Visit note: general machining customer, loading cell

They want one six-axis jointed arm that travels on a floor track, on a single carriage, to serve a row of machines and a pallet place at each end. Today two people lift the parts. We expect to sell 300 a year at a middle price.

**Handling**
- Payload is 60 kg, centred up to 160 mm in front of the tool face and 130 mm off its axis. Another 30 kg of valves and feeders rides on the forearm. The arm must hold all this stretched out level.
- Reach from the arm's upright axis to the wrist is at least 1.8 m. The arm turns at least 330° about that axis, and makes a loaded half turn in 2.5 s.
- Track travel is at least 2.8 m, at 1.5 m/s or more.
- Repeatability is ±0.1 mm with the carriage standing.

**Place**
- The floor strip is 5.6 m by 1.4 m, on a flat concrete slab.
- The arm's mounting face is at most 450 mm above the floor, for low pallets.
- Complete mass is at most 2.7 t.
- Expect dust, stray chips and three shifts.

**Connections**
- Tool face to ISO 9409-1-100-6-M8.
- The customer's cabinet supplies 400 V three-phase, 24 V, field bus and 6 bar air. The last three must reach the forearm.

**Safety and service**
- If control fails at full speed and load, the track and the three large joints must still be stopped mechanically.
- After a motor change, fitters must find zero again without re-teaching.

The maker has an ordinary machine-builder's shop for cutting, welding, machining and assembly. Foundries, forges, moulders, platers, heat treaters, electronics assemblers and the usual drive and bearing catalogues are within reach.

## Design

## What the load does to the track

The arm is estimated at 665 kg and the carriage at 320 kg. With 90 kg of load, 1,075 kg moves. Stretched level, the payload alone puts 589 N × 2.0 m = 1,180 N m on the shoulder. With the 30 kg and the arm's own links I estimate 3,180 N m.

The shoulder stands 350 mm out from the upright axis. About 330 kg hangs beyond it, so the carriage is tipped by 3,180 + 330 × 9.81 × 0.35 = 4,300 N m. Across a roller gauge of 0.65 m that is 6.6 kN, more than the 5.3 kN of weight on each side. One side lifts, so the carriage must be held down as well as carried.

## A beam under 450 mm

The mass limit leaves 1.7 t for the track, or 360 kg a metre. A solid slab 670 mm wide would then be only 68 mm thick, with a quarter of the bending stiffness of two 180 × 180 × 12.5 tubes. I-beams lose because the rollers run some 150 mm outside the beam's centre and twist it; a closed tube is over a hundred times stiffer in torsion than an I-beam of that height.

Two S235 tubes therefore stand on five cross plates, at most 1,340 mm apart. With 11.9 kN on one tube at mid-span the sag is 0.08 mm. Seat strips are ground after welding, so weld distortion does not reach the C45 rails. The rails are induction hardened and ground on three tracks.

Each corner of the carriage has a carrying roller, a hold-down roller and a side roller, on eccentric studs that take up the weld's draw. Sheet covers and wipers keep chips off. The mounting face comes out 390 mm above the floor.

The energy chain cannot go underneath: with a bend radius of about 250 mm it stands some 570 mm high. It lies beside the beam, and the track is 1.24 m wide.

## Driving 1,075 kg along

A ball screw over 3 m with a 35 mm core, held fast at one end and guided at the other, whirls near 740 rpm. At 40 mm lead, 1.5 m/s needs 2,250 rpm. A rack has no such limit.

A 20-tooth, module 5 pinion (radius 53 mm) on a 10:1 angle gearbox with a 20 N m motor gives 20 × 10 × 0.9 / 0.053 = 3.4 kN, or 3.2 m/s² before the drive's own inertia is counted. At 1.89 m/s the motor turns at 3,400 of 4,000 rpm. Two jack screws push the gearbox into mesh and set 0.03 mm of backlash. A felt pinion oils the teeth.

## Three large joints

Axes 1 to 3 use one size of cycloidal reducer, 185:1, whose own bearings carry the arm.

| Axis | Needed | Continuous torque |
|---|---|---|
| 1 | about 940 kg m² to accelerate, of which 0.005 × 185² = 170 is the motor's rotor | 20 × 185 × 0.85 = 3,145 N m; the reducer allows 3,100 N m |
| 2 | 3,180 N m held | 3,100 N m |
| 3 | about 950 N m held | 11 × 185 × 0.85 = 1,730 N m, taken as 1,700 N m |

Axis 1 accelerates at 3.3 rad/s² and turns at 128°/s, so a half turn takes about 2.1 s. Axis 2 is about 3% short on continuous torque. A counterbalance would cure that, but adds a loaded spring or cylinder to every arm. I leave it out: standing still, the motor holds 3,180 / 185 = 17.2 of its 20 N m. The reducer's 3,100 N m is a rating for its life in motion; at rest it can bear the 3,180, as its catalogue peak is 7,800 N m. The mean torque over a working cycle must stay below 3,100 N m, and is still to be checked.

The base and column are ductile iron. The link arm and forearm are A356, because an iron link arm with the same walls would weigh some 65 kg more and add about 270 N m at the shoulder. At 300 a year, sand casting with cores suits these closed shapes; die tools would not pay. Seats are milled afterwards.

## Keeping weight out of the wrist

Three 6.3 kg motors at the wrist would be short and direct. Behind the elbow they sit 1.13 m further back, and relieve axes 2 and 3 of 18.9 × 9.81 × 1.13 = 210 N m. They drive three nested shafts by toothed belts. Mitre gears and two more belts take axes 5 and 6 out through the wrist's sides.

The payload's centre can lie 0.355 m from axes 4 and 5, which asks 209 N m, or about 217 with the head's own weight. Strain wave reducers give 244 N m on axis 4 and 280 on axis 5. Axis 6 needs 589 × 0.13 = 77 N m and has 135. Axis 4 runs on a crossed roller bearing, as does axis 6. The wrist's hubs, housings and cartridges are turned from C45, which suits their round seats.

## Stopping when control fails

A fixed stop for axis 1 loses about 28° to the column's dog and 30° to two 50 mm cushions. That leaves 302°, short of 330°. So the dog drags a loose ring round until the ring's nose meets a cushion, and the range becomes 370°.

Each cushion is a mild steel cup with a polyurethane cap. The larger folds at a mean of 96 kN over 27 mm and takes 2,600 J, against 0.5 × 940 × 2.23² = 2,340 J on axis 1. But a motor that still drives at its 7,800 N m peak adds 7,800 × 0.027 / 0.154 = 1,370 J, so axis 1 needs a longer or thicker cup, and its lugs must be checked for the force. Axis 3 has smaller cups. For axes 2 and 3 the same sum, with the load's weight in it, is still to be done. A folded cup is replaced.

On the track, 0.5 × 1,075 × 1.89² = 1,920 J, plus the drive's rotors. The motor brake pulls 40 × 10 / 0.053 = 7.5 kN, and would take about 1,050 J in the 139 mm before the nearer buffer if it closed at once. Brake and buffer share the rest. As a brake can fail too, each end stop needs a shock absorber that alone takes the 1,920 J, the rotors' share and the push of a motor that still drives. Its stroke and the force on the end stop's bolts have to be worked out, and may cost some of the 0.4 m of travel to spare.

## Lines, zero marks and bought units

Eight lines each have a bay in the chain. At axis 1 the arm's eight leads share one conduit that rolls in a trough inside the drum; its moving clamp clears the drum by 3.5 mm. The tool's lines end on a bracket on the forearm.

Every driven axis has a notch and a gauge cartridge, so zero is found mechanically. Motors, reducers, gearbox, rack, rollers, belts, bearings and chain are bought.

## Building and servicing it

1. Weld the beam, grind the seats, set the rails and rack to gauge and dowel them.
2. Roll the finished carriage on from the open end, then fit the second stop, the drive, the tray and the chain.
3. Build the wrist on the bench. It plugs onto the forearm's three splines, and eight M6 screws hold it from outside.
4. Build the arm: base and drum, column with two reducers, link arm, then the forearm with its wrist.
5. Lift the arm onto its dowels, bolt it down and connect the lines.

The axis 1 harness is changed through a hatch in the drum. The wrist comes off as a unit.

## Check against the brief

The model that follows does not yet have the shock absorbers called for here at the track's end stops, nor the stronger cups for axis 1; this holds up its release.

| Target | Verdict |
|---|---|
| 60 kg and 30 kg held stretched | Met at rest, with 17.2 of the motor's 20 N m; in motion axis 2 is about 3% short on continuous torque, and its mean over a cycle is to be checked |
| Reach 1.8 m | Met: 350 + 850 + 833 = 2,033 mm |
| Turn 330° | Met: 370°, less what longer cups take of the 40° to spare |
| Half turn in 2.5 s | About 2.1 s, to be tested |
| Travel 2.8 m at 1.5 m/s | Met: 3.2 m at 1.89 m/s, less what the shock absorbers take of the 0.4 m to spare |
| ±0.1 mm | To be tested |
| Strip 5.6 × 1.4 m | Met: 5.02 × 1.24 m over the end stops, roller studs and tray straps |
| Face at 450 mm | Met: 390 mm |
| 2.7 t | Met by estimate: 2.41 t |
| Dust, chips, three shifts | Covered and wiped; life to be tested |
| Tool face, supplies | Met: ISO holes, bore and rim; 24 V, bus and air reach the forearm. The rim is 125 mm, as 120 would miss the ISO size by 5 mm; the front rim alone is made that size, as the zero gauge's probe needs its room behind it |
| Mechanical stops | Joints: missed on axis 1, whose cup takes 2,600 of 3,710 J if the motor still drives; axes 2 and 3 to be worked out, then all three tested. Track: missed, as the buffer alone cannot take a full-speed run without the brake |
| Zero without re-teaching | Marks on all seven axes; accuracy to be tested |
| Middle price | Not costed |

Three more weak spots stay open. Axis 5 has little torque left for acceleration with a full load far off its axis, so such loads must move gently; the acceleration it allows must be worked out and set in the controller. The oil spaces have no breather, so warm oil loads the seals; the pressure must be worked out against what they bear, and breathers added if it is too high. Axes 4 to 6 are coupled through the nested shafts, and the controller must compensate.

design.py (build123d, millimetres) builds the pieces and their assembly, and ends with product, the parts list, where each made piece names the folder of its shop programs. Its other words: bodies: what moves as one, the first standing still; joins: how the copies of a body hold; joints: a tree, each at 0 in the pose drawn; loops: pins that close a linkage; couples: gears, screws, belts and cables; followers: pushed along until they touch; cables: drawn only; order: each copy with the way it comes from, and how far; show: about six seconds of the product at work; stands: false if it is held, hung or bolted down; mounted: what a wall, door or bench holds; pushed: stays until it is moved on; yearly: how many are made in a year; spec: the ratings, loads, sizes and flows of such a product; drives: what moves each axis; tools: tool points with their payload; tolerances: datums, sizes and fits that matter, by piece. Part 1 of 6:

FILE: design.py
"""Six-axis industrial arm, 60 kg payload, on a rack-driven floor track with one carriage."""
import functools
import math
from typing import NamedTuple

from build123d import *


X, Y, Z = Vector(1, 0, 0), Vector(0, 1, 0), Vector(0, 0, 1)
SIDES = (-1, 1)
CUT = Mode.SUBTRACT
DRAFT = 1.3  # of the sand castings, degrees
STOCK = 3  # left on a casting for machining
PRESS = 0.02  # interference of the keyed pinion, of the dowels and of the trunnion's bearing
BEARING_FIT = 0.01  # interference of a bearing's ring or of a hub: k5 to m5 on a shaft, N7 in a bore
DRIVE_FIT = 0.035  # interference of what only its fit holds: a zero mark's spigot, a needle bearing's drawn cup
BEARING_NIP = 0.02  # clamps each ring of a crossed roller bearing: the depth of its seat and the length of its collar are finished to the measured ring
SLIDE = 0.02  # play of a ground seat or a spigot in an H7 bore
PILOT_PLAY, LEAD_IN = 0.01, 0.5  # an H7 pilot bore over its size; chamfer at the mouth of a seat
EDGE_BREAK = 0.4  # chamfer of the long cut edges that a hand or a cable meets; the others are tumbled or brushed before coating
GASKET_T, GASKET_SET = 1, 0.8  # flat gaskets, free and squeezed
PITCH = {3: 0.5, 4: 0.7, 5: 0.8, 6: 1, 8: 1.25, 10: 1.5, 12: 1.75, 16: 2, 20: 2.5, 24: 3}
FINE_PITCH, PLUG_D, PLUG_L, OIL_WAY = 1.5, 16, 10, 12  # DIN 906 taper plugs M16 x 1.5, and the drilling behind them
GAUGE_D, GAUGE_STUD, GAUGE_PROBE = 10, 8, 4  # zeroing cartridges: at rest the probe stands 1 off the face that has the notch
DOWEL_D, DOWEL_LENGTH, DOWEL_SEAT = 12, 45, 20  # dowels of the rails and the rack
WELD_NUT = {5: (7, 10, 4), 6: (8, 11, 5)}  # DIN 929: hole in the sheet, flats, height

DECK = 390  # face that the arm stands on
SHOULDER_X, SHOULDER_Z, LINK_L, ELBOW_Z, FOREARM_L, FLANGE_X = 350, 815, 850, 145, 820, 170
SWING, LEAN, RISE = -51, 17, 16.5  # column from the track, link arm back from upright, forearm above level
TRAVEL = (-1200, 2000)
A2_LIMITS, A3_LIMITS = (-135, 35), (-120, 158)

# Beam: two tubes side by side, with a seat strip and a rail on each
BEAM_L, BEAM_X = 4740, 525
FOOT_L, FOOT_W, FOOT_T, FOOT_Y, FOOT_X = 140, 690, 20, 305, 35
FEET = (-2240, -1340, 0, 1340, 2240)
TUBE, TUBE_WALL, TUBE_R, TUBE_Y, CAP_T = 180, 12.5, 20, 170, 8
TUBE_TOP = FOOT_T + TUBE
STRIP_W, STRIP_T = 226, 10
FACED = 0.5  # ground off the seats of the rails and the robot once they are welded on
SEAT_W, SEAT_T, SEAT_Y = 120, 25 - FACED, 175
RAIL_W, RAIL_T, RAIL_Y, RAIL_BOLT_Y, RAIL_PITCH, RAIL_BOLTS = 170, 25, 250, 212, 115, 37
RAIL_LOW = TUBE_TOP + SEAT_T
RAIL_LAND, RAIL_GROUND = 30, 0.2  # width of the roller tracks, and what is ground off them
RAIL_TOP, RAIL_EDGE = RAIL_LOW + RAIL_T, RAIL_Y + RAIL_W / 2 - RAIL_GROUND
RACK_L, RACK_X, RACK_W, RACK_H, RACK_PITCH_Y, RACK_SCREW_Y, RACK_SCREWS = 3720, 935, 53, 50, 117, 145, 15  # the pinion meshes until a buffer is half squeezed
MODULE, HELIX, PINION_TEETH, PINION_W, PINION_BORE, BACKLASH = 5, 19.528, 20, 46, 50, 0.03  # the backlash as set, between ground flanks
PINION_KEY = (14, 3.8)  # DIN 6885 keyway: width, depth in the hub
PINION_DISC_D, PINION_DISC_T = 68, 8
PINION_R = MODULE * PINION_TEETH / 2 / math.cos(math.radians(HELIX))
DRIVE_X, DRIVE_Y = 560, RACK_PITCH_Y - PINION_R
COVER_T, COVER_TOP, COVER_Y, POST, POST_H, POST_Y, POST_PITCH = 3, 343, (140, 250, 330), 25, 42, 180, 885
GUARD_Y, GUARD_TAB, GUARD_TAB_Y, GUARD_SCREW_Y = 260, 176, 229, 243
STOP_BOLTS, STOP_BOLT_Y, STOP_SEAT, BUFFER_Z, BUFFER_X, BUFFER_L = (50, 150), 208, 22, 42, 92, 128

# Carriage
PLATE_T, PAD_T, PAD_R = 30, 8 - FACED, (180, 320)
PLATE_TOP = DECK - PAD_T
PLATE_LOW = PLATE_TOP - PLATE_T
PLATE_HALF = [(-435, 235), (-360, 388), (320, 388), (395, 235), (720, 235)]
CARRIAGE_X, ROLLER_X, ROLLER_D, SIDE_ROLLER_D = -22, 278, 72, 52
BRACKET_Y, BRACKET_T, BRACKET_LOW, BRACKET_OUT, BRACKET_IN, SLOT_W, SLOT_DEPTH = 345, 40, 155, 48, (100, 50), 62, 14
BLOCK_L, BLOCK_Y, BLOCK_Z, BLOCK_POCKET = 88, (-23, 45), (-4, 54), 32  # from the side roller's axis and the rail's underside
BUMPER_T, SKIRT_L, SKIRT_Y, SKIRT_LOW = 40, 350, 374, 232
ROLLER_COLLARS = {24: (28, 22), 20: (24, 18)}  # eccentric collar of a track roller, by its thread: diameter and length
OILER_X, FELT_TEETH, FELT_Z, FELT_AXLE, FELT_STUD = 410, 17, (-12, 24), 20, 11  # the felt pinion; its ends from the rack's middle plane
TRACK_GAUGE_AT, PEG_D, PEG_H = (330, -185), 20, 94  # the track's one zero mark is a peg in the near rail
JACK, JACK_X, JACK_GAP, JACK_Z, JACK_SCREW = 20, 80, 18, 10, 45  # two screws in blocks push the pinion into mesh, and take the teeth's thrust
GEARBOX, GEARBOX_BOLTS, GEARBOX_Z, GEARBOX_NECK, TRACK_RATIO = 220, 190, 108, 215, 10

# Energy chain and tray
CHAIN_Y, CHAIN_W, CHAIN_H, CHAIN_PITCH, CHAIN_X, CHAIN_CHEEK, CHAIN_END = -665, 290, 76, 170, 667, 8, 62
CHAIN_BEND = [0] * 4 + [10, 40, 40, 40, 40, 10] + [0] * 6  # at each pin, from the fixed end
CHAIN_CAMBER, CHAIN_GROOVES = [0] * 13 + [1.5] * 3, (65, 90, 115)
CHAIN_BAY, CHAIN_SEPARATOR, CHAIN_CABLES = 31.5, 2.5, {"earth": 7, "power": 26, "brakes": 12, "tool": 14, "track motor": 13, "data": 10, "bus": 8, "air": 10}
CHAIN_BAYS = [CHAIN_BAY * (k - (len(CHAIN_CABLES) - 1) / 2) for k in range(len(CHAIN_CABLES))]
TRAY_X, TRAY_W, TRAY_T, TRAY_LIP, TRAY_OPEN = (-15, 1770, 2815), 340, 3, 24, 490
STRAP_X, STRAP_W, STRAP_T, STRAP_L, STRAP_SCREW_Y = (490, 1730, 1810, 2740), 60, 8, 360, 153
OUTRIGGER_W, OUTRIGGER_T, OUTRIGGER_Y = 95, 8, (-335, -440, -815)

# Main reducers, from the seat of the case toward the output
RV_RATIO, RV_BODY, RV_FLANGE, RV_FLANGE_T, RV_PCD, RV_PILOT = 185, 270, 325, 25, 298, 12
RV_OUT_D, RV_OUT, RV_BACK, RV_MOTOR, RV_GRIP, RV_ROOM = 245, 95, 55, 150, 30, 274
RV_SMALL_R, RV_LARGE_R, MOTOR_FACE_D, ELBOW_MOTOR_FACE_D = 113, 88, 244, 212
MOTOR_PILOT_DEPTH, MOTOR_SEAL_CORD, MOTOR_SEAL_D, MOTOR_SEAL_DEPTH = 6, 2, 135.6, 1.5  # O-ring round the motor's pilot, squeezed 25%
RV_CASE_SCREW, RV_DOWEL, RV_SEAL_LEAD, INPUT_TIP = 50, (100, 60), 2, 188  # screws' length; the diamond pin's radius and angle; 30 degree lead-in of the O-ring
RV_PIN_SHANK, RV_PIN_HEAD, RV_PIN_D = 25, DOWEL_SEAT - 0.5, 16  # the head is caught between the casting and the floor of its hole
RV_PIN_LAND, RV_PIN_WAIST, RV_PIN_PLAY = 2, 13, 0.03  # with the pilot's play, that pin's hole may lie 0.125 further in or out

# Stops of axes 1 to 3: a polyurethane buffer caps a mild steel cup on a cast lug. In a runaway the cup folds up at an even force, by 65% of its wall's length, and is then renewed.
BUFFERS, BUFFER_R, OVERRUN = {2: (42, 50), 3: (34, 40)}, 195, 1.5  # diameter and length with the cap; degrees from the end of a range to its stop
CUP_WALL, CUP_FLOOR, CUP_SCREW, BUFFER_T = {2: 2.6, 3: 1.6}, 4, 20, 4
BUFFER_Y, STOP_TOP = {2: -124, 3: -129}, -149
LINK_LUG_R, LINK_LUG_HALF, LINK_LUG_TURN, LINK_LUG_END = (168, 222), 10, {2: 15, 3: 0}, {2: 104, 3: 119}
LINK_LUG_ROOT, LINK_PAD_X, LINK_PAD_TOP = 7, 232, {2: 200, 3: 182}  # fillet of a lug; behind it a solid pad runs from the hub to both walls

# Base
LUGS, LUG_SPREAD, LUG_R, FOOT_R, FOOT_H = (90, 210, 330), 8, 284, 263, 40
DOWEL_L, DOWEL_IN = 50, 22  # two dowels, shut in by blind holes in the carriage and the base: length, and how far they stand in the base
PEDESTAL_H, DRUM_R, DRUM_T, DRUM_TOP, BAND_T, BAND_LOW, BAND_SPLIT = 300, 257, 3, 470, 2, 320, 147
BOX_W, BOX_Y, BOX_Z, BOX_T = 250, -392, (55, 318), 3
DRUM_PAD_R, DRUM_PAD_W, SPIGOT_TOP = DRUM_R - 0.1, 32, 100  # the drum is screwed to four milled pads
HATCH_ANGLES, HATCH_Z, HATCH_T = (48, 132), (100, 305), 2  # the harness is changed through this hatch
SIDE_BOX, SIDE_BOX_AT, GROMMET_D, GROMMET_WEB = (150, 156, 80), (-312, 222), 50, 2
POWER_LEADS, DATA_LEADS = {"main power": (3, 11), "wrist power": (6, -7), "motor 1": (-11, -2)}, {"data": (4, -5), "resolver 1": (-6, 7)}  # their places in the grommets
SHELF_Z, SHELF_T = 385, 5
DRAIN_ANGLE, DRAIN_Z, DRAIN_R, DRAIN_SEAL = 70, 284, 142, 20  # the oil of reducer 1 runs off through the pedestal, behind the hatch
BOARD, BOARD_HOLES, BOARD_X, BOARD_Z = (90, 120, 1.6), (80, 110), 22, 14
BOARD_INLET, BOARD_SOCKETS, SOCKET_H = (35, 32), [(-30, 39 - 13 * k) for k in range(7)], 7

# Trailing stop of axis 1: a dog of the column drags a ring round until the ring's nose meets a buffer on the pedestal
A1_LIMIT, RING_AT, RING_DRAWN = 185, 270, -10  # the nose's place at mid-travel, and how far it is drawn from there
RING_R, RING_T, RING_PLAY, NOSE_R, NOSE_HALF = 132, 50, 0.3, 198.5, 10
DOG_R, DOG_HALF, DOG_LOW, RING_BUFFER_R = (185, NOSE_R), 14, 310, 154
RING_TRAVEL = A1_LIMIT + OVERRUN + DOG_HALF + NOSE_HALF - 180

# Rotating column. Hood rows: height, centre and radius of the round part, centre and radius of the nose, radius of the flanks
A1_SEAT = PEDESTAL_H + RV_OUT
DISC_R, DISC_Z, BARREL_R, A2_SEAT, HOOD_WALL = 315, (474, 506), 168, 100, 16
HOOD = [(490, -5, 238, 205, 86, 400), (530, -12, 214, 200, 70, 400), (590, -17, 202, 225, 66, 400), (680, -21, 188, 295, 68, 400),
        (815, -25, 172, 330, 70, 400), (1010, -28, 160, 330, 70, 400)]
PAD_X, PAD_Z, PAD_Y, HOOD_WINDOW = (-66, 58), (593, 655), 206, (118, 676)
HOOD_PAD_Z, HARNESS_HOOD_H, BULKHEAD_D, FILLER_R = 508, 84, 56, 172
HARNESS_D, TOOL_CONDUIT_D = 42, 48
A1_GAUGE_ANGLE, A1_GAUGE_Z, ZERO_POST_D = 30, 500, 25  # axis 1 is zeroed so far from mid-travel, on a post in the base's rear lug

# The harness of axis 1 lies in one corrugated conduit, clamped at both ends. Its bend rolls in a greased trough between the drum and an inner wall, which shuts the stop in
LOOP_D, LOOP_R, LOOP_CLAMP_R, LOOP_CLAMP_W, LOOP_CLAMP_LIFT, LOOP_CLAMP_STUD, LOOP_CLAMP_SEAT = 52, 229.5, 227, 30, 34, 16, 477
LOOP_FIXED, LOOP_MOVING = 305, 204  # angles of the clamps on the base and on the column
LOOP_HEAD_R = 224  # the column's clamp stands further in, and sweeps clear of the drum
TROUGH_R, TROUGH_T, TROUGH_TOP, TROUGH_FLOOR_T = 201, 1.5, 408, 4
LOOP_LANES = {"main power": (10.5, 8, 17), "wrist power": (-7, 11, 17), "resolver 1": (-17.5, 3, 8), "bus": (17.5, -3, 8),  # in the conduit: outward, upward, diameter
              "data": (3, -5, 12), "motor 1": (-11.5, -6.5, 13), "air": (-3.5, -16, 10), "tool": (11.5, -12.5, 10)}

# Link arm. Rows: distance from the arm's middle plane, radius at the shoulder and at the elbow, radius of the flanks
LINK_INNER = [(152, 155, 137, 1650), (180, 159.5, 140, 1850), (205, 162, 142, 2000)]
LINK_OUTER = [(205, 162, 142, 2000), (245, 157, 138.5, 1600), (275, 150, 134, 1150)]
LINK_ROOM = [(167, 130, 120, 2150), (205, 135, 124, 2500), (260, 125, 112, 1700)]
LINK_FACE, CLAMP_X, CLAMP_SPAN, CLAMP_LIFT = LINK_OUTER[-1][0], (205, 632), 96, 42

# Forearm. Rows: place along it, bottom, top, half width, corner radius
A3_SEAT, ELBOW_Y, FOREARM_WALL, REAR_X, FRONT_X, MOTOR_PLATE_T = 110, 114, 12, -205, 425, 15
FOREARM = [(-212, -84, 203, 113, 20), (-150, -86, 209, 111, 22), (-60, -118, 217, 105, 26), (40, -138, 223, 99, 30), (105, -124, 225, 95, 33),
           (212, -38, 227, 90, 42), (316, 44, 228, 85, 66), (372, 60, 228, 83, 77), (432, 62, 228, 83, 79)]
MOTOR_PLATE = (-117, 117, -92, 203, 16)  # sides, bottom, top, corner radius
PULLEY_WAY = 90  # through that plate, behind each motor's pilot; the plate seals on the forearm all round
LOAD_PLUG, LOAD_PLUG_Y = (8, 8), (105, 83, 87, 110)  # set screws with a sealing patch shut the threads for an extra load, 2 under the skin
WRIST_MOTORS = {4: (0, -35), 5: (60, 100), 6: (-60, 100)}
PULLEY_X = {4: -159, 5: -181, 6: -203}
GLAND_AT, GLAND_Y, HOLDER_AT, ELBOW_BOSS_AT, TOP_BOSSES, TOP_Z = (251, 64), 98, (349, 136), (-26, 162), (-170, 160), 234
TAIL_BOSS_X, TAIL_BEARING_X, BELT_SETTING = -137, -130, 1.5  # each wrist motor stands on M6 screws in its 9 holes, and shifts so far either way to tension its belt
SLEEVE_D, SLEEVE_PCD, SPIGOT_D, SPIGOT_L, NECK_DEPTH, NECK_WALL, A4_SEAT, BAND_X = 168, 152, 140, 14, 16, 16, 427, 455
ROLL_BAND_D, ROLL_BAND_END, ROLL_BEARING_Z, ROLL_CAP_D, ROLL_CAP_T, ROLL_OUT, ROLL_OUT_D, ROLL_OUT_PCD = 170, 81, 48, 139, 6, 73, 90, 68  # axis 4, from its reducer's seat
ROLL_CAP_PCD, ROLL_CAP_SCREWS = 128, 32  # they alone hold the bearing of axis 4 against the wrist's tilt


class Gearset(NamedTuple):
    """A strain wave cup component set. Circular spline: outside, width, bolt circle, screws. Cup: pitch circle, its boss's face from the spline's seat,
    the boss's diameter, thickness, bore, bolt circle, holes, screws and their length. Wave generator, with its hub turned into the cup: the hub's diameter, its end, its bore."""
    outside: float
    width: float
    circle: float
    bolt: int
    pitch: float
    reach: float
    boss: float
    boss_t: float
    bore: float
    boss_circle: float
    boss_hole: float
    boss_bolt: int
    boss_bolt_length: int
    hub: float
    hub_end: float
    shaft: float


SET_32 = Gearset(110, 14, 100, 5, 81.3, 37.8, 52, 3.2, 26, 40, 8.5, 8, 12, 31.4, 20.2, 14)  # axes 5 and 6
SET_40 = Gearset(135, 17, 120, 6, 101.6, 45.6, 64, 4, 32, 50, 11, 10, 16, 52, 24.4, 38)  # axis 4, with a hollow wave generator
GENERATOR_Z = 1  # the wave generator's back, from the spline's seat

# Wrist, from the point where its three axes meet
SW_RATIO = {4: 80, 5: 100, 6: 50}
NOSE_X, NOSE_D, NOSE_PCD, NOSE_BEARING_Z, NOSE_CAP_T, NOSE_OUT, NOSE_OUT_D, NOSE_OUT_PCD = 118, 132, 123, 41, 11, 68, 80, 50  # the swivel's end; axis 6, from its reducer's seat
BEND_HUB_T, BEND_PCD = 9, 76
SPLINE_THREAD = {5: 13, 6: 10}  # depth of the swivel's threads for each circular spline
WRIST_R, WRIST_Y, WRIST_REAR, FORK_X, FORK_Y, GEAR_ROOM_D, GEAR_ROOM_X = 68, 86, A4_SEAT + ROLL_OUT - FOREARM_L, -135, 70, 90, -292
BELT_PITCH, BELT_W, PULLEY_TEETH, PULLEY_W, FLAT = 5, 15, 32, 20, 0.7
WRIST_BELTS, BELT_SLACK = {5: 640, 6: 530}, 1  # a belt goes on slack, and its tensioner takes up as much as 2.4
CROSS_X = {n: (PULLEY_TEETH * BELT_PITCH + BELT_SLACK - length) / 2 for n, length in WRIST_BELTS.items()}
A5_SEAT, A6_SEAT, COVER_H, COVER_REAR = FORK_Y - BEND_HUB_T - SET_32.reach, 72, 27, -305
COVER_SCREWS = [(-294, -30), (-294, 30), *[(x, s * 57) for x in (-238, -166, -94, -22) for s in SIDES], (33, -47), (33, 47), (58, 0)]
CARTRIDGE_D, CARTRIDGE_L, CARTRIDGE_FLANGE, CARTRIDGE_T, CARTRIDGE_PCD = 45, 48, 72, 5, 59
MITRE_R, MITRE_TEETH, MITRE_BACK, MITRE_FRONT, TUBE_GEAR_TOE = 20, 20, 36, 14, 6
PULLEY_SCREW_Z, SPACER_L, END_ROOM = 13, 2, 1  # set screw of a motor's pulley; rings between hubs and bearings; between a tube's end and the bearing behind it
SPLINE_MODULE, SPLINE_PLAY, SPLINE_NECK, SPLINE_L = 0.5, 0.02, 8, {4: 21, 5: 18, 6: 15}  # the three couplings of the wrist enter one after the other
COUPLING_X = {4: 409, 5: 444, 6: 537}  # the mouths of their sockets, along the forearm
KEY, KEY_L, KEY_SEAT, KEY_AT = 5, 16, 3, 1.5  # DIN 6885 A key of a wave generator: its depth in the shaft, and where it starts on its seat
QUILL_BEARING_AT, REAR_BEARING_AT, REAR_BOSS_X, BEND_BEARING_Y, CARTRIDGE_SEAT = 5, 32, -277, 73, 9
GEAR_LID_D, GEAR_LID_T, GEAR_LID_PILOT, GEAR_LID_HUB = 126, 4, (92, 5), 36
BUSH_FLANGE, BUSH_Y, BUSH_T, BUSH_NOSE_Y = 90, 78, 4, 45  # centres reducer 5 in the fork
TENSIONER_AT, TENSIONER_D, TENSIONER_THROW, TENSIONER_TURN = (-100, 8), 48, 8, {1: 15, -1: 5}  # eccentric roller inside each wrist belt
BELT_ROOM, A5_GAUGE_X, BAR_Y, BAR_T, BAR_W, BAR_X = 45, -52, 67, 6, 20, (94, 161)  # the last four: the bar that holds the gauge of axis 6, and stays outside the fork
BEND_BUFFERS = [(26, s * 49) for s in SIDES]  # on the floor of the fork
BEARINGS = {3807: (35, 47, 10), 6000: (10, 26, 8), 6001: (12, 28, 8), 6003: (17, 35, 10), 6005: (25, 47, 12), 6006: (30, 55, 13), 6804: (20, 32, 7), 6805: (25, 37, 7),
            6809: (45, 58, 7), 6818: (90, 115, 13), 6904: (20, 37, 9), 7013: (70, 100, 13), 8016: (80, 120, 16)}  # the last two have crossed rollers
NEEDLES = {12: (16, 10), 16: (22, 12)}  # drawn cup needle bearings by shaft: outside, width
SEALS = {12: (16, 3), 15: (24, 7), 16: (22, 3), 25: (32, 4), 80: (95, 8), 90: (110, 6)}  # lip seals likewise
SNAP_RING = (1.5, 33.9, 1.6, 2.3)  # for a 35 shaft: thickness, groove, its width, ring's width
CIRCLIPS = {35: (1.5, 37, 1.6, 3.4), 37: (1.5, 39, 1.6, 3.6), 47: (1.75, 49.5, 1.85, 4.4), 55: (2, 58, 2.15, 5)}  # DIN 472 by bore: thickness, groove, its width, ring's width
TOOL_D, TOOL_PCD, TOOL_BORE = 125, 100, 63  # ISO 9409-1-100-6-M8
TOOL_NECK_D = 110  # behind the rim, where the zero gauge's probe needs its room


class Motor(NamedTuple):
    """A flanged servomotor: square, length, pilot, bolt circle, its holes, its screws and their length, shaft and its length, power lead, rating, mass in kg."""
    side: float
    length: float
    pilot: float
    circle: float
    hole: float
    bolt: int
    bolt_length: int
    shaft: float
    reach: float
    lead: float
    rating: str
    kg: float


LARGE = Motor(180, 285, 130, 200, 13.5, 12, 30, 32, 58, 13, "5 kW, 20 N m, 50 N m peak, 4000 rpm at most, brake 40 N m", 26)
MEDIUM = Motor(155, 260, 130, 180, 11, 10, 35, 32, 58, 12, "3.5 kW, 11 N m, 32 N m peak, 4000 rpm at most, brake 22 N m", 18)
SMALL = Motor(110, 172, 95, 130, 9, 6, 30, 19, 80, 10, "1.7 kW, 4.2 N m, 12 N m peak, 4500 rpm at most, brake 8 N m", 6.3)
MOTOR_FLANGE_T = 14
MOTOR_INSERTS = {"stator": (0.8, 0.5, 0.16, 0.62), "brake": (0.8, 0.26, 0.67, 0.81), "resolver": (0.5, 0.26, 0.86, 0.96)}


# ---------------------------------------------------------------- features

class Holes(NamedTuple):
    """A row of like holes. kind: drill, tap, ream or flat (counterbore, spot face); above: metal that stands before the mouth; fine: the pitch of a fine thread."""
    name: str
    spots: list
    way: Vector
    d: float
    depth: float
    kind: str = "drill"
    through: bool = True
    above: float = 0
    sink: float = 0
    fine: float = 0

    @property
    def pitch(self):
        return self.fine or PITCH[self.d]


class Turned(NamedTuple):
    """A turned piece along z: where it starts, and each step's diameter and end, outside and inside."""
    start: float
    outside: list
    inside: list


def facing(at, way, across=None):
    """A frame at a point, with its z along way."""
    way = Vector(way)
    return Location(Plane(Vector(at), across or (X if abs(way.X) < 0.01 else Z.cross(way)), way))


def polar(r, angle, z=0):
    return Vector(r * math.cos(math.radians(angle)), r * math.sin(math.radians(angle)), z)


def ring(d, count, z=0, start=0):
    return [polar(d / 2, start + 360 * k / count, z) for k in range(count)]


def seen(frame, *spots):
    """Points of a frame, in the frame that it lies in."""
    return [(frame * Pos(Vector(p))).position for p in spots]


def heading(frame, way):
    return seen(frame, way)[0] - frame.position


def block(x0, x1, y0, y1, z0, z1, mode=Mode.ADD):
    with Locations(((x0 + x1) / 2, (y0 + y1) / 2, (z0 + z1) / 2)):
        Box(abs(x1 - x0), abs(y1 - y0), abs(z1 - z0), mode=mode)


def boss(at, way, d, length, mode=Mode.ADD, draft=0):
    """A round boss or bore from a point; with draft it narrows away from there."""
    with Locations(facing(at, way)):
        up = (Align.CENTER, Align.CENTER, Align.MIN)
        if draft:
            Cone(d / 2, d / 2 - length * math.tan(math.radians(draft)), length, align=up, mode=mode)
        else:
            Cylinder(d / 2, length, align=up, mode=mode)


def outline(points, plane=Plane.XY, radius=0):
    """A sketch through corners (u, v) or (u, v, radius)."""
    with BuildSketch() as sketch:
        Polygon(*[p[:2] for p in points], align=None)
        for p in points:
            if r := p[2] if len(p) > 2 else radius:
                fillet(sketch.vertices().sort_by_distance((*p[:2], 0))[0], r)
    face = sketch.face()
    return plane * (face if face.normal_at().Z > 0 else -face)


def turned(profile, frame=Location(), mode=Mode.ADD):
    """Revolves (radius, height) corners about the z of a frame."""
    revolve(frame * outline(profile, Plane.XZ), Axis(frame), mode=mode)


def stepped(start, steps, sense=1):
    """(radius, height) corners of a row of steps, outside or, with sense -1, inside. The ends and all shoulders from 1.4 high have a lead-in."""
    corners, sizes = [], [None, *[d for d, _ in steps], None]
    for k, (d, end) in enumerate(steps):
        for z, way, beside in ((start, 1, sizes[k]), (end, -1, sizes[k + 2])):
            if d and (beside is None or sense * (d - beside) > 2.8):
                corners += [(d / 2 - sense * LEAD_IN, z), (d / 2, z + way * LEAD_IN)][::way]
            elif d != beside:
                corners.append((d / 2, z))
        start = end
    return corners


def turned_steps(form):
    turned(stepped(form.start, form.outside) + stepped(form.start, form.inside, -1)[::-1])


def make_turned(form, holes=()):
    with BuildPart() as part:
        turned_steps(form)
        drill(*holes)
    return part.part


def seat_bore(mouth, way, d, depth, lead=LEAD_IN, slant=45):
    """A bore for a bearing or a spigot, with a lead-in."""
    r = d / 2
    turned([(0, 0), (r + lead * math.tan(math.radians(slant)), 0), (r, lead), (r, depth), (0, depth)], facing(mouth, way), CUT)


def sector(r0, r1, half, plane=Plane.XY):
    """Between two circles and two radial flanks, about the plane's x."""
    inner, outer = ([polar(r, k * half) for k in (-1, 0, 1)] for r in (r0, r1))
    return plane * Face(Wire([Edge.make_three_point_arc(*outer), Edge.make_line(outer[2], inner[2]), Edge.make_three_point_arc(*inner[::-1]), Edge.make_line(inner[0], outer[0])]))


def drill(*rows):
    for row in rows:
        mouths = [facing(Vector(p), row.way) for p in row.spots]
        up = (Align.CENTER, Align.CENTER, Align.MIN)
        with Locations(*[m * Pos(0, 0, -row.above) for m in mouths]):
            Cylinder(row.d / 2, row.depth + row.above, align=up, mode=CUT)
        with Locations(*mouths):
            if row.kind == "tap" and not row.through:
                Cylinder(round(row.d - row.pitch + 0.01, 1) / 2, row.depth + 2 * row.pitch, align=up, mode=CUT)
            if row.sink:
                Cone(row.sink / 2, row.d / 2, (row.sink - row.d) / 2, align=up, mode=CUT)


def stud_holes(name, frames, d, depth, seat=0, through=False):
    """Threads along frames that look one way, each in a spot face if seat gives its diameter."""
    spots, way = [f.position for f in frames], heading(frames[0], -Z)
    return [Holes(name + " seats", spots, way, seat, 0, "flat", above=8)] * bool(seat) + [Holes(name + " threads", spots, way, d, depth, "tap", through, 0 if seat else 2)]


def port_holes(frame, depth, above=2):
    """A short fine thread in which a taper plug jams, and the drilling behind it."""
    spots, way = [frame.position], heading(frame, -Z)
    return [Holes("plug thread", spots, way, PLUG_D, PLUG_L + 3, "tap", False, above, fine=FINE_PITCH), Holes("oil way", spots, way, OIL_WAY, depth)]


def zero_notch(at, way):
    """The cone that a gauge's probe drops into when its axis stands at zero."""
    return Holes("zero notch", [at], way, 2, 3, through=False, sink=5)


def zero_mark(d, height, spigot):
    """A post whose spigot is pressed into a reamed hole, and the notch in its top."""
    return Turned(-DOWEL_SEAT, [(spigot + DRIVE_FIT, 0), (d, height)], [(0, height)]), [zero_notch(Z * height, -Z)]


def folded(corners, t, radius, plane, width):
    """Sheet bent along a line of corners: the metal lies to the left of it, and runs width along the plane's normal."""
    points = [Vector(*p) for p in corners]
    ways = [(b - a).normalized() for a, b in zip(points, points[1:])]
    near, far = [], []
    for p, a, b in zip(points, [ways[0], *ways], [*ways, ways[-1]]):
        turn, q = a.cross(b).Z, p + Z.cross(a + b) * (t / (1 + a.dot(b)))
        inner, outer = (radius, radius + t) if abs(turn) > 0.01 else (0, 0)
        near.append((p.X, p.Y, outer if turn > 0 else inner))
        far.append((q.X, q.Y, inner if turn > 0 else outer))
    extrude(outline(near + far[::-1], plane), amount=width, dir=plane.z_dir)


def cut_edges(sheet, over):
    """The square edges of a folded sheet that are longer than over."""
    normals = {}
    for face in sheet.faces():
        for edge in face.edges():
            normals.setdefault(edge, []).append(face.normal_at(edge @ 0.5))
    return ShapeList(edge for edge, sides in normals.items() if abs(sides[0].dot(sides[-1])) < 0.1 and edge.length > over + 0.01)


def long_edges(sheet):
    """Those that run along a cover or a tray, and across a tray's ends."""
    return cut_edges(sheet, TRAY_W - TRAY_LIP)


def waisted(z, x1, r1, x2, r2, flank):
    """Two circles on the x axis, joined by hollow arcs."""
    along = ((flank + r1) ** 2 - (flank + r2) ** 2 + (x2 - x1) ** 2) / (2 * (x2 - x1))
    centre, c1, c2 = Vector(x1 + along, math.sqrt((flank + r1) ** 2 - along ** 2), z), Vector(x1, 0, z), Vector(x2, 0, z)
    a, b = c1 + (centre - c1).normalized() * r1, c2 + (centre - c2).normalized() * r2
    middle = centre + ((a + b) / 2 - centre).normalized() * flank
    low = [Vector(p.X, -p.Y, z) for p in (a, middle, b)]
    arcs = [low, (low[2], c2 + X * r2, b), (b, middle, a), (a, c1 - X * r1, low[0])]
    return Face(Wire([Edge.make_three_point_arc(*arc) for arc in arcs]))


def even(rows, count):
    """Rows at even steps of their first number, on curves through the given ones that never overshoot."""
    rates = [[(v - u) / (b[0] - a[0]) for u, v in zip(a, b)] for a, b in zip(rows, rows[1:])]
    slopes = [rates[0], *([2 * p * q / (p + q) if p * q > 0 else 0 for p, q in zip(a, b)] for a, b in zip(rates, rates[1:])), rates[-1]]
    out = []
    for i in range(count):
        s = rows[0][0] + (rows[-1][0] - rows[0][0]) * i / (count - 1)
        k = max(j for j in range(len(rows) - 1) if rows[j][0] <= s)
        h = rows[k + 1][0] - rows[k][0]
        t = (s - rows[k][0]) / h
        out.append([(1 + 2 * t) * (1 - t) ** 2 * a + t * (1 - t) ** 2 * h * p + t * t * (3 - 2 * t) * b + t * t * (t - 1) * h * q
                    for a, b, p, q in zip(rows[k], rows[k + 1], slopes[k], slopes[k + 1])])
    return out


def drafted(sketch, reach, mode=Mode.ADD):
    """A sketch on the parting, drawn both ways with the castings' draft."""
    extrude(sketch, amount=reach, both=True, taper=DRAFT, mode=mode)


def rectangle(u0, u1, v0, v1, plane=Plane.XY, radius=0):
    return outline([(u0, v0), (u1, v0), (u1, v1), (u0, v1)], plane, radius)


# ---------------------------------------------------------------- frames of the links and of the reducers' seats

BASE = Pos(0, 0, DECK)
COLUMN = BASE * Rot(0, 0, SWING)
SHOULDER = COLUMN * Pos(SHOULDER_X, 0, SHOULDER_Z) * Rot(0, -LEAN, 0)
LINK = SHOULDER * facing((0, 0, 0), -Y, Z)  # x along the link arm, z out of its face
ARM = SHOULDER * Pos(0, 0, LINK_L) * Rot(0, LEAN - RISE, 0)
WRIST = ARM * Pos(FOREARM_L, 0, ELBOW_Z)
SEAT_1 = facing((0, 0, A1_SEAT), -Z)
SEAT_2 = facing((SHOULDER_X, -A2_SEAT, SHOULDER_Z), -Y)
SEAT_3 = facing((0, -A3_SEAT, 0), -Y)
SEAT_4 = facing((A4_SEAT, 0, ELBOW_Z), X)
SEAT_5 = facing((0, A5_SEAT, 0), Y)
SEAT_6 = facing((A6_SEAT, 0, 0), X)
LINK_ENDS = (Pos(0, 0, A2_SEAT) * Rot(0, 0, 180), Pos(LINK_L, 0, A3_SEAT))  # the two reducers' outputs
RV_PIN = Rot(0, 0, RV_DOWEL[1]) * Pos(RV_DOWEL[0], 0, RV_OUT)  # on an output's face, with x outward


def output_ring(z):
    """The M10 and the M16 screws of a main reducer's output, in three groups."""
    groups = (0, 120, 240)
    return ([polar(RV_SMALL_R, g + 13 * (k - 2.5), z) for g in groups for k in range(6)],
            [polar(RV_LARGE_R, g + 10 * s, z) for g in groups for s in SIDES])


def output_holes(frame, seats):
    """What a casting needs to be screwed and pinned to a main reducer's output; seats: the diameters of the spot faces."""
    small, large = (seen(frame, *spots) for spots in output_ring(RV_OUT + RV_GRIP))
    way = heading(frame, -Z)
    return [Holes("spot faces M10", small, way, seats[0], 0, "flat", above=3), Holes("spot faces M16", large, way, seats[1], 0, "flat", above=3),
            Holes("output screws M10", small, way, 11, RV_GRIP), Holes("output screws M16", large, way, 17.5, RV_GRIP),
            Holes("diamond pin", seen(frame, RV_PIN.position), -way, DOWEL_D - PRESS, RV_GRIP + 3, "ream")]


def case_ring(z=0):
    return ring(RV_PCD, 16, z, 11.25)


def motor_ring(motor, z=0):
    return ring(motor.circle, 4, z, 45)


def seat_holes(frame, motor):
    """The threads for a main reducer's case, and for its motor."""
    return [Holes("reducer screws", seen(frame, *case_ring()), heading(frame, -Z), 12, RV_CASE_SCREW - RV_FLANGE_T + 3, "tap", False),
            Holes("motor screws", seen(frame, *motor_ring(motor, -RV_MOTOR)), heading(frame, Z), motor.bolt, motor.bolt_length - MOTOR_FLANGE_T + 3, "tap", False)]


def machine_seat(frame, face_d):
    """Face and pilot bore for a main reducer, and for its motor and O-ring at the back."""
    origin, back = seen(frame, (0, 0, 0), (0, 0, -RV_MOTOR))
    way = heading(frame, Z)
    boss(origin, way, face_d, 2 * STOCK + 2, CUT)
    seat_bore(origin, -way, RV_BODY + PILOT_PLAY, RV_PILOT + 1, RV_SEAL_LEAD, 30)
    boss(back, way, MOTOR_SEAL_D, MOTOR_SEAL_DEPTH, CUT)
    seat_bore(back + way * MOTOR_SEAL_DEPTH, way, LARGE.pilot + PILOT_PLAY, MOTOR_PILOT_DEPTH - MOTOR_SEAL_DEPTH)


def stop_plane(axis, limit, sense):
    """Where the flank of the link arm's lug stands when it meets a buffer: x runs out along it, y into the buffer. Axis 2 on the column, axis 3 on the forearm."""
    angle = {2: -limit, 3: limit - 180}[axis] + LINK_LUG_TURN[axis] + sense * (LINK_LUG_HALF + OVERRUN)
    out = polar(1, angle)
    return Plane((SHOULDER_X, 0, SHOULDER_Z) if axis == 2 else (0, 0, 0), (out.X, 0, out.Y), Y * -sense)


def stop_corners(axis, plane, *corners):
    """Corners (x, z) of a cast lug on the parting, from their places out along the flank and behind the buffer's seat."""
    seat = BUFFERS[axis][1] + BUFFER_Y[axis] * math.tan(math.radians(DRAFT))
    return [(p.X, p.Z) for p in seen(Location(plane), *[(out, seat + behind) for out, behind in corners])]


def buffer_seat(axis, plane):
    """On the drafted face of such a lug."""
    at, = seen(Location(plane), (BUFFER_R, BUFFERS[axis][1]))
    return facing(at + Y * BUFFER_Y[axis], -plane.y_dir - Y * math.tan(math.radians(DRAFT)), plane.x_dir)


def buffer_holes(seats):
    return [Holes("screw of a crush cup", [f.position], heading(f, -Z), 10, CUP_SCREW, "tap", False) for f in seats]


CUPS = {n: Turned(0, [(d, length - BUFFER_T)], [(0, CUP_FLOOR), (d - 2 * CUP_WALL[n], length - BUFFER_T)]) for n, (d, length) in BUFFERS.items()}
CUP_HOLE = Holes("screw", [Z * CUP_FLOOR], -Z, 10.5, CUP_FLOOR)


def make_axis_crush_cup():
    return make_turned(CUPS[2], [CUP_HOLE])


def make_elbow_crush_cup():
    return make_turned(CUPS[3], [CUP_HOLE])


def make_buffer(axis):
    """Plugs the mouth of a crush cup, and takes a touch at jogging speed."""
    (d, length), (bore, mouth) = BUFFERS[axis], CUPS[axis].inside[-1]
    with BuildPart() as buffer:
        turned([(0, mouth), (bore / 2 - 3, mouth), (bore / 2 - 3, mouth - 8), (bore / 2 - 1, mouth - 8), (bore / 2 + 0.04, mouth - 6), (bore / 2 + 0.04, mouth),
                (d / 2, mouth), (d / 2, length, 1.5), (0, length)])
    return buffer.part


def circlip_groove(seat, bore):
    """The groove behind a bearing; the seat's z points away from the bearing."""
    _, d, width, _ = CIRCLIPS[bore]
    boss(seat.position, heading(seat, Z), d, width, CUT)


# ---------------------------------------------------------------- beam

RAIL_BOLT_X = [RAIL_PITCH * (k - RAIL_BOLTS // 2) for k in range(RAIL_BOLTS)]
RACK_SCREW_X = [RACK_L / RACK_SCREWS * (k + 0.5) - RACK_L / 2 for k in range(RACK_SCREWS)]
RAIL_DOWEL_X = [s * RAIL_PITCH * k for s in SIDES for k in (3.5, 10.5, 17.5)]
RACK_DOWEL_X = [s * RACK_L / RACK_SCREWS * k for s in SIDES for k in (2.5, 6.5)]
BEAM_EARTH = facing((598, TUBE / 2, -60), Y, -X)  # on a tube, from its middle
TUBE_HOLES = [Holes("earth screw", [BEAM_EARTH.position], -Y, 8, TUBE_WALL, "tap")]
POST_X = [s * BEAM_L / 4 + k * POST_PITCH for s in SIDES for k in (-1, 0, 1)]
STOP_BOLT_X = [s * (BEAM_L / 2 - x) for s in SIDES for x in STOP_BOLTS]
FOOT_HOLES = [Holes("anchors", [(-FOOT_X, s * FOOT_Y, FOOT_T) for s in SIDES], -Z, 17.5, FOOT_T),
              Holes("jack screws", [(FOOT_X, s * FOOT_Y, FOOT_T) for s in SIDES], -Z, 16, FOOT_T, "tap")]
SEAT_HOLES = [Holes("rail bolts", [(x, RAIL_BOLT_Y - SEAT_Y, SEAT_T) for x in RAIL_BOLT_X], -Z, 12, SEAT_T, "tap"),
              Holes("end stop bolts", [(x, STOP_BOLT_Y - SEAT_Y, SEAT_T) for x in STOP_BOLT_X], -Z, 16, SEAT_T, "tap"),
              Holes("rail dowels", [(x, RAIL_BOLT_Y - SEAT_Y, SEAT_T) for x in RAIL_DOWEL_X], -Z, DOWEL_D - PRESS, SEAT_T, "ream")]
RACK_SEAT_HOLES = [*SEAT_HOLES, Holes("rack screws", [(RACK_X - BEAM_X + x, RACK_SCREW_Y - SEAT_Y, SEAT_T) for x in RACK_SCREW_X], -Z, 12, SEAT_T, "tap"),
                   Holes("rack dowels", [(RACK_X - BEAM_X + x, RACK_SCREW_Y - SEAT_Y, SEAT_T) for x in RACK_DOWEL_X], -Z, DOWEL_D - PRESS, SEAT_T, "ream")]
RAIL_HOLES = [Holes("rail bolts", [(x, RAIL_BOLT_Y - RAIL_Y, RAIL_T) for x in RAIL_BOLT_X], -Z, 13.5, RAIL_T),
              Holes("end stop bolts", [(x, STOP_BOLT_Y - RAIL_Y, RAIL_T) for x in STOP_BOLT_X], -Z, 17.5, RAIL_T),
              Holes("dowels", [(x, RAIL_BOLT_Y - RAIL_Y, RAIL_T) for x in RAIL_DOWEL_X], -Z, DOWEL_D - PRESS, RAIL_T, "ream"),
              Holes("zero peg", [(BEAM_X - TRACK_GAUGE_AT[0], -TRACK_GAUGE_AT[1] - RAIL_Y, RAIL_T)], -Z, DOWEL_D, RAIL_T, "ream"),
              Holes("cover bolts", [(x, POST_Y - RAIL_Y, RAIL_T) for x in POST_X], -Z, 8, RAIL_T, "tap"),
              Holes("guard screws", [(x, GUARD_SCREW_Y - RAIL_Y, RAIL_T) for x in POST_X], -Z, 6, 13, "tap", False)]
POST_HOLES = [Holes("cover bolt", [(0, 0, POST_H)], -Z, 9, POST_H)]
STOP_SPOTS = [Vector(-x, s * STOP_BOLT_Y, 0) for x in STOP_BOLTS for s in SIDES]
STOP_PINS = [Vector(-sum(STOP_BOLTS) / 2, s * STOP_BOLT_Y, 32) for s in SIDES]
BUFFER_SEAT = facing((BUFFER_X, 0, BUFFER_Z), Vector(-1, 0, math.tan(math.radians(DRAFT))))
STOP_HOLES = [Holes("holding holes", STOP_PINS, -Z, 9, 30),  # hold the casting on the mill
              Holes("feet", STOP_SPOTS, Z, 50, 0, "flat", above=STOCK),
              Holes("bolt heads", [p + Z * STOP_SEAT for p in STOP_SPOTS], -Z, 26, 0, "flat", above=12),
              Holes("bolts", [p + Z * STOP_SEAT for p in STOP_SPOTS], -Z, 17.5, STOP_SEAT),
              Holes("buffer stud", [BUFFER_SEAT.position], heading(BUFFER_SEAT, -Z), 16, 28, "tap", False)]


def make_foot_plate(holes=FOOT_HOLES):
    with BuildPart() as plate:
        extrude(rectangle(-FOOT_L / 2, FOOT_L / 2, -FOOT_W / 2, FOOT_W / 2, radius=5), amount=FOOT_T)
        drill(*holes)
    return plate.part


def make_beam_tube():
    with BuildPart() as tube:
        with BuildSketch(Plane.YZ):
            RectangleRounded(TUBE, TUBE, TUBE_R)
            RectangleRounded(TUBE - 2 * TUBE_WALL, TUBE - 2 * TUBE_WALL, TUBE_R - TUBE_WALL, mode=CUT)
        extrude(amount=BEAM_L / 2 - CAP_T, both=True)
        drill(*TUBE_HOLES)
    return tube.part


def make_tube_cap():
    with BuildPart() as cap:
        with BuildSketch():
            RectangleRounded(TUBE - TUBE_WALL, TUBE - TUBE_WALL, TUBE_R - TUBE_WALL / 2)
            with Locations((0, 20 - TUBE / 2)):
                Circle(5, mode=CUT)  # vent and drain
        extrude(amount=CAP_T)
    return cap.part


def make_centre_strip():
    with BuildPart() as strip:
        block(CAP_T - BEAM_L / 2, BEAM_L / 2 - CAP_T, -STRIP_W / 2, STRIP_W / 2, 0, STRIP_T)
    return strip.part


def make_rail_seat(holes=SEAT_HOLES):
    """Bright bar. Both seats are ground in one plane on the welded and straightened beam; once rails and rack are set to gauge, the dowel holes are drilled through theirs and reamed with them."""
    with BuildPart() as seat:
        block(CAP_T - BEAM_L / 2, BEAM_L / 2 - CAP_T, -SEAT_W / 2, SEAT_W / 2, 0, SEAT_T)
        drill(*holes)
    return seat.part


def make_rack_seat():
    return make_rail_seat(RACK_SEAT_HOLES)


def make_rail():
    with BuildPart() as rail:
        land, edge, low, top = RAIL_W / 2 - RAIL_LAND, RAIL_EDGE - RAIL_Y, RAIL_GROUND, RAIL_T - RAIL_GROUND
        section = [(-RAIL_W / 2, 0), (land, 0), (land, low), (edge, low), (edge, top), (land, top), (land, RAIL_T), (-RAIL_W / 2, RAIL_T)]
        extrude(outline(section, Plane.YZ), amount=BEAM_L / 2, both=True)
        drill(*RAIL_HOLES)
    return rail.part

ZERO_PEG = zero_mark(PEG_D, PEG_H, DOWEL_D)


def make_zero_peg():
    return make_turned(*ZERO_PEG)


def make_cover_post():
    with BuildPart() as post:
        block(-POST / 2, POST / 2, -POST / 2, POST / 2, 0, POST_H)
        drill(*POST_HOLES)
    return post.part


def make_rail_cover(dressed=True):
    """A Z of sheet: its foot hides the rack, its roof the rollers."""
    inner, web, outer = COVER_Y
    low, top, half = RAIL_TOP + POST_H, COVER_TOP - COVER_T, BEAM_L / 4 - 0.5
    with BuildPart() as cover:
        folded([(inner, low), (web + COVER_T, low), (web + COVER_T, top), (outer, top)], COVER_T, 3, Plane.YZ.offset(-half), 2 * half)
        if dressed:
            chamfer(cut_edges(cover.part, COVER_T), EDGE_BREAK)
        drill(Holes("bolts", [(k * POST_PITCH, POST_Y, low + COVER_T) for k in (-1, 0, 1)], -Z, 10, COVER_T))
    return cover.part


def make_rail_guard(dressed=True):
    """An angle of sheet over the rollers on the side without a rack; it stands on three tabs."""
    top, half, tabs = COVER_TOP - COVER_T, BEAM_L / 4 - 0.5, [k * POST_PITCH for k in (-1, 0, 1)]
    web = GUARD_Y + COVER_T
    with BuildPart() as guard:
        folded([(GUARD_TAB_Y, RAIL_TOP), (web, RAIL_TOP), (web, top), (COVER_Y[-1], top)], COVER_T, 3, Plane.YZ.offset(-half), 2 * half)
        edges = [-half, *[x + s * GUARD_TAB / 2 for x in tabs for s in SIDES], half]
        for x0, x1 in zip(edges[::2], edges[1::2]):
            block(x0, x1, GUARD_TAB_Y, web, RAIL_TOP, RAIL_TOP + 2 * COVER_T + 1, CUT)
        if dressed:
            chamfer(cut_edges(guard.part, COVER_T), EDGE_BREAK)
        drill(Holes("screws", [(x, GUARD_SCREW_Y, RAIL_TOP + COVER_T) for x in tabs], -Z, 7, COVER_T))
    return guard.part


def end_stop_casting():
    half = [(-195, 172, 10), (88, 172, 50), (88, -172, 50), (-195, -172, 10), (-195, -245, 10), (140, -245, 115), (140, 245, 115), (-195, 245, 10)]
    with BuildPart() as stop:
        extrude(outline(half, Plane.XY.offset(2)), amount=30, taper=3)
        fillet(stop.edges().group_by(Axis.Z)[-1], 6)
        ear = ((10, 105, 137), (34, 72, 136), (58, 48, 134), (78, 36, 132), (88, 22, 126))  # height, half width, back
        loft([rectangle(BUFFER_X + (z - BUFFER_Z) * math.tan(math.radians(DRAFT)), back, -w, w, Plane.XY.offset(z), 8) for z, w, back in ear])
        for p in STOP_SPOTS:
            boss(p + Z * 2, -Z, 46, 4, draft=10)
    return stop.part


def make_end_stop():
    """A U that lies on both rails, with an ear for the buffer."""
    with BuildPart() as stop:
        add(end_stop_casting())
        drill(*STOP_HOLES)
    return stop.part


def make_track_buffer():
    ribs = [p for k in range(10) for p in ((31, 8 + 11.5 * k), (38, 11 + 11.5 * k), (38, 15 + 11.5 * k))]
    with BuildPart() as buffer:
        turned([(0, -24), (8, -24), (8, 0), (24, 0), (24, 8), *ribs, (34, BUFFER_L), (8, BUFFER_L), (8, BUFFER_L - 30), (0, BUFFER_L - 30)])
    return buffer.part


def make_rack():
    """Helical rack; its pitch line lies on the x axis, its teeth point to -y. It is sold in lengths that butt, and drawn as one"""
    slant, stretch = math.tan(math.radians(HELIX)), 1 / math.cos(math.radians(HELIX))
    pitch, flank = math.pi * MODULE * stretch, math.tan(math.radians(20)) * stretch
    root, tip = pitch / 4 - 1.25 * MODULE * flank, pitch / 4 + (MODULE + 1) * flank
    first = (DRIVE_X - RACK_X) % pitch - slant * (RACK_H / 2 + 1)
    count = round(RACK_L / pitch / 2) + 2
    screws = [(x, RACK_SCREW_Y - RACK_PITCH_Y, RACK_H) for x in RACK_SCREW_X]
    with BuildPart() as rack:
        block(-RACK_L / 2, RACK_L / 2, -MODULE, RACK_W - MODULE, 0, RACK_H)
        with BuildSketch(Plane.XY.offset(-1)):
            with Locations(*[(first + k * pitch, 0) for k in range(-count, count)]):
                Polygon((-tip, -MODULE - 1), (tip, -MODULE - 1), (root, 1.25 * MODULE), (-root, 1.25 * MODULE), align=None)
        extrude(amount=(RACK_H + 2) * stretch, dir=(slant, 0, 1), mode=CUT)
        drill(Holes("heads", screws, -Z, 20, 13, "flat"), Holes("screws", screws, -Z, 13.5, RACK_H),
              Holes("dowels", [(x, RACK_SCREW_Y - RACK_PITCH_Y, RACK_H) for x in RACK_DOWEL_X], -Z, DOWEL_D - PRESS, RACK_H, "ream"))
    return rack.part


def helical_teeth(count, z0, z1, backlash):
    """A left-handed wheel for the rack; at z = 0 a tooth points along x."""
    pressure, pitch = math.atan(math.tan(math.radians(20)) / math.cos(math.radians(HELIX))), PINION_R * count / PINION_TEETH
    base, root, tip = pitch * math.cos(pressure), pitch - 1.25 * MODULE, pitch + MODULE
    twist = -math.degrees(math.tan(math.radians(HELIX)) / pitch)

    def half(r):
        a = math.acos(min(base / r, 1))
        return math.degrees(math.pi / 2 / count - backlash / 2 / pitch + math.tan(pressure) - pressure - math.tan(a) + a)

    radii, step = [base + (tip - base) * (k / 7) ** 1.5 for k in range(8)], 360 / count
    fillet_arc = ((base, 0), (root + 0.9, 0.65), (root, 2.3))  # radius, degrees beyond the flank
    foot = half(base) + fillet_arc[-1][1]
    with BuildSketch() as teeth:
        with BuildLine():
            for a in [k * step + twist * z0 for k in range(count)]:
                ThreePointArc(*[polar(r, a - half(base) - spread) for r, spread in fillet_arc[::-1]])
                Spline(*[polar(r, a - half(r)) for r in radii])
                ThreePointArc(polar(tip, a - half(tip)), polar(tip, a), polar(tip, a + half(tip)))
                Spline(*[polar(r, a + half(r)) for r in radii[::-1]])
                ThreePointArc(*[polar(r, a + half(base) + spread) for r, spread in fillet_arc])
                ThreePointArc(polar(root, a + foot), polar(root, a + step / 2), polar(root, a + step - foot))
        make_face()
    add(Solid.extrude_linear_with_rotation(Pos(0, 0, z0) * teeth.face(), (0, 0, 0), Z * (z1 - z0), twist * (z1 - z0)))


def make_pinion():
    """Sold with the rack, hardened and with ground flanks; DIN 6885 keyway."""
    with BuildPart() as pinion:
        helical_teeth(PINION_TEETH, -PINION_W / 2, PINION_W / 2, BACKLASH)
        for s in SIDES:
            seat_bore(Z * s * PINION_W / 2, Z * -s, PINION_BORE, PINION_W, 1)
        block(0, PINION_BORE / 2 + PINION_KEY[1], -PINION_KEY[0] / 2, PINION_KEY[0] / 2, -PINION_W, PINION_W, CUT)
    return pinion.part


def make_felt_pinion():
    """Rolls in the rack, and wipes the oil that comes through its axle onto both flanks."""
    with BuildPart() as felt:
        helical_teeth(FELT_TEETH, *FELT_Z, 0)
        boss(Z * FELT_Z[0], Z, FELT_AXLE + 0.1, FELT_Z[1] - FELT_Z[0], CUT)
    return felt.part


PINION_DISC_HOLES = [Holes("screw", [(0, 0, PINION_DISC_T)], -Z, 13.5, PINION_DISC_T, sink=27)]


def make_pinion_disc(holes=PINION_DISC_HOLES):
    """Holds the pinion on the gearbox's shaft against its weight and the thrust of its teeth."""
    with BuildPart() as disc:
        boss((0, 0, 0), Z, PINION_DISC_D, PINION_DISC_T)
        drill(*holes)
    return disc.part


# ---------------------------------------------------------------- carriage

BASE_BOLTS = [polar(LUG_R, a + s * LUG_SPREAD) for a in LUGS for s in SIDES]
BASE_PINS = [polar(LUG_R, a) for a in LUGS[1:]]
GEARBOX_SPOTS = [Vector(a * GEARBOX_BOLTS / 2, b * GEARBOX_BOLTS / 2) for a in SIDES for b in SIDES]
SKIRT_SPOTS = [Vector(x, SKIRT_Y - 22) for x in (-130, 130)]
CHAIN_HEADINGS = [sum(CHAIN_BEND[:k + 1]) + sum(CHAIN_CAMBER[:k + 1]) for k in range(len(CHAIN_BEND))]
CHAIN_PINS = [Vector(CHAIN_X, CHAIN_Y, STRAP_T + TRAY_T + CHAIN_H / 2 + 1)]
for angle in CHAIN_HEADINGS:
    CHAIN_PINS.append(CHAIN_PINS[-1] + Vector(math.cos(math.radians(angle)), 0, math.sin(math.radians(angle))) * CHAIN_PITCH)
CHAIN_BOLT_Y = CHAIN_W / 2 - CHAIN_CHEEK
OUTRIGGER_X, OUTRIGGER_TOP = CHAIN_PINS[-1].X - CHAIN_END, CHAIN_PINS[-1].Z - CHAIN_H / 2 - 4
OUTRIGGER_SPOTS = [Vector(s * 28, OUTRIGGER_Y[0] - 28) for s in SIDES]
FELT_R = PINION_R * FELT_TEETH / PINION_TEETH
EARTH_AT, CHAIN_EARTH_AT, OILER_AT = Vector(-255, -238), Vector(300, -360), Vector(OILER_X, RACK_PITCH_Y - FELT_R)
PLATE_HOLES = [Holes("base bolts", [p + Z * PLATE_T for p in BASE_BOLTS], -Z, 20, PLATE_T, "tap"),
               Holes("dowels", [p + Z * PLATE_T for p in BASE_PINS], -Z, 16 - PRESS, DOWEL_L - DOWEL_IN - PAD_T, "ream", False),
               Holes("gearbox screws", [p + Vector(DRIVE_X, DRIVE_Y, PLATE_T) for p in GEARBOX_SPOTS], -Z, 12, PLATE_T, "tap"),
               Holes("chain bracket screws", [p + Vector(OUTRIGGER_X, 0, PLATE_T) for p in OUTRIGGER_SPOTS], -Z, 10, 18, "tap", False),
               Holes("earth screws", [p + Z * PLATE_T for p in (EARTH_AT, CHAIN_EARTH_AT)], -Z, 8, 16, "tap", False),
               Holes("rack oiler", [OILER_AT + Z * PLATE_T], -Z, 16, PLATE_T, "tap"),
               Holes("gauge", [(*TRACK_GAUGE_AT, PLATE_T)], -Z, GAUGE_D, PLATE_T, "tap"),
               Holes("side sheet screws", [(CARRIAGE_X + p.X, s * p.Y, 0) for p in SKIRT_SPOTS for s in SIDES], Z, 6, 13, "tap", False)]
PAD_HOLES = [Holes("base bolts", [p + Z * PAD_T for p in BASE_BOLTS], -Z, 22, PAD_T), Holes("spare holes", [polar(289, a, PAD_T) for a in (135, 146, 157)], -Z, 12, PAD_T),
             Holes("dowels", [p + Z * PAD_T for p in BASE_PINS], -Z, 16 - PRESS, PAD_T, "ream")]
ROLLER_Z = (RAIL_LOW + RAIL_GROUND - ROLLER_D / 2, RAIL_TOP - RAIL_GROUND + ROLLER_D / 2)
BRACKET_HOLES = [Holes("seats of the rollers", [(0, z, FACED) for z in ROLLER_Z], Z, 50, 0, "flat", above=FACED),
                 Holes("roller studs", [(0, z, 0) for z in ROLLER_Z], Z, ROLLER_COLLARS[24][0], BRACKET_T - SLOT_DEPTH, "ream")]
WIPER_SPOTS, BLOCK_SPOTS = [Vector(0, y, 12) for y in (-12, 8)], [Vector(s * 25, BLOCK_Y[1], 44) for s in SIDES]
BLOCK_HOLES = [Holes("roller stud", [(0, 0, BLOCK_Z[1])], -Z, ROLLER_COLLARS[20][0], BLOCK_Z[1] - BLOCK_Z[0] - BLOCK_POCKET, "ream"),
               Holes("face screws", BLOCK_SPOTS, -Y, 8, 15, "tap", False),
               *[Holes("wiper screws", [p + X * s * BLOCK_L / 2 for p in WIPER_SPOTS], X * -s, 5, 10, "tap", False) for s in SIDES]]


def carriage_blank():
    with BuildPart() as plate:
        extrude(outline([(x, -y) for x, y in PLATE_HALF] + PLATE_HALF[::-1], radius=12), amount=PLATE_T)
        boss((DRIVE_X, DRIVE_Y, 0), Z, 160, PLATE_T, CUT)  # the pinion goes in beside the rack
    return plate.part


def plate_edges(plate):
    """The outline of a flat plate, on both faces."""
    return [edge for face in plate.faces().filter_by(Plane.XY) for edge in face.outer_wire().edges()]


def make_carriage_plate():
    with BuildPart() as plate:
        add(carriage_blank())
        chamfer(plate_edges(plate.part), EDGE_BREAK)
        drill(*PLATE_HOLES)
    return plate.part


def make_robot_pad(holes=PAD_HOLES, stock=0):
    with BuildPart() as pad:
        turned([(PAD_R[0], 0), (PAD_R[1], 0), (PAD_R[1], PAD_T + stock), (PAD_R[0], PAD_T + stock)])
        if not stock:
            chamfer(pad.edges().group_by(Axis.Z)[-1], EDGE_BREAK)
        drill(*[row._replace(above=stock) for row in holes])
    return pad.part


def bracket_blank(hand):
    """x runs along the track from the roller studs, y is the height above the floor; hand is the side of the upright edge."""
    corners = [(BRACKET_OUT, BRACKET_LOW, 5), (BRACKET_OUT, PLATE_LOW), (-BRACKET_IN[0], PLATE_LOW), (-BRACKET_IN[1], BRACKET_LOW, 5)]
    with BuildPart() as bracket:
        extrude(outline(corners), amount=BRACKET_T)
        if hand < 0:
            mirror(about=Plane.YZ, mode=Mode.REPLACE)
    return bracket.part


def make_roller_bracket(hand=1):
    with BuildPart() as bracket:
        add(bracket_blank(hand))
        face = Plane.XY.offset(BRACKET_T)
        with BuildSketch(face):
            with Locations((0, ROLLER_Z[1] - 100)):
                SlotCenterToCenter(200, SLOT_W, rotation=90)
        extrude(amount=-SLOT_DEPTH, mode=CUT)
        drill(*BRACKET_HOLES)
    return bracket.part


def make_roller_bracket_left():
    return make_roller_bracket(-1)


def make_side_block():
    with BuildPart() as part:
        block(-BLOCK_L / 2, BLOCK_L / 2, *BLOCK_Y, *BLOCK_Z)
        with BuildSketch(Plane.XY.offset(BLOCK_Z[0])):
            with Locations((0, -20)):
                SlotCenterToCenter(40, SIDE_ROLLER_D + 4, rotation=90)
        extrude(amount=BLOCK_POCKET, mode=CUT)
        drill(*BLOCK_HOLES)
    return part.part


def make_stop_block():
    """Hangs between the covers and meets the buffer; its lower corners are cut away for the rack."""
    half = [(104, 218, 8), (104, 281, 8), (134, 281, 4), (134, PLATE_LOW)]
    with BuildPart() as part:
        extrude(outline(half + [(-p[0], *p[1:]) for p in half[::-1]]), amount=BUMPER_T)
    return part.part
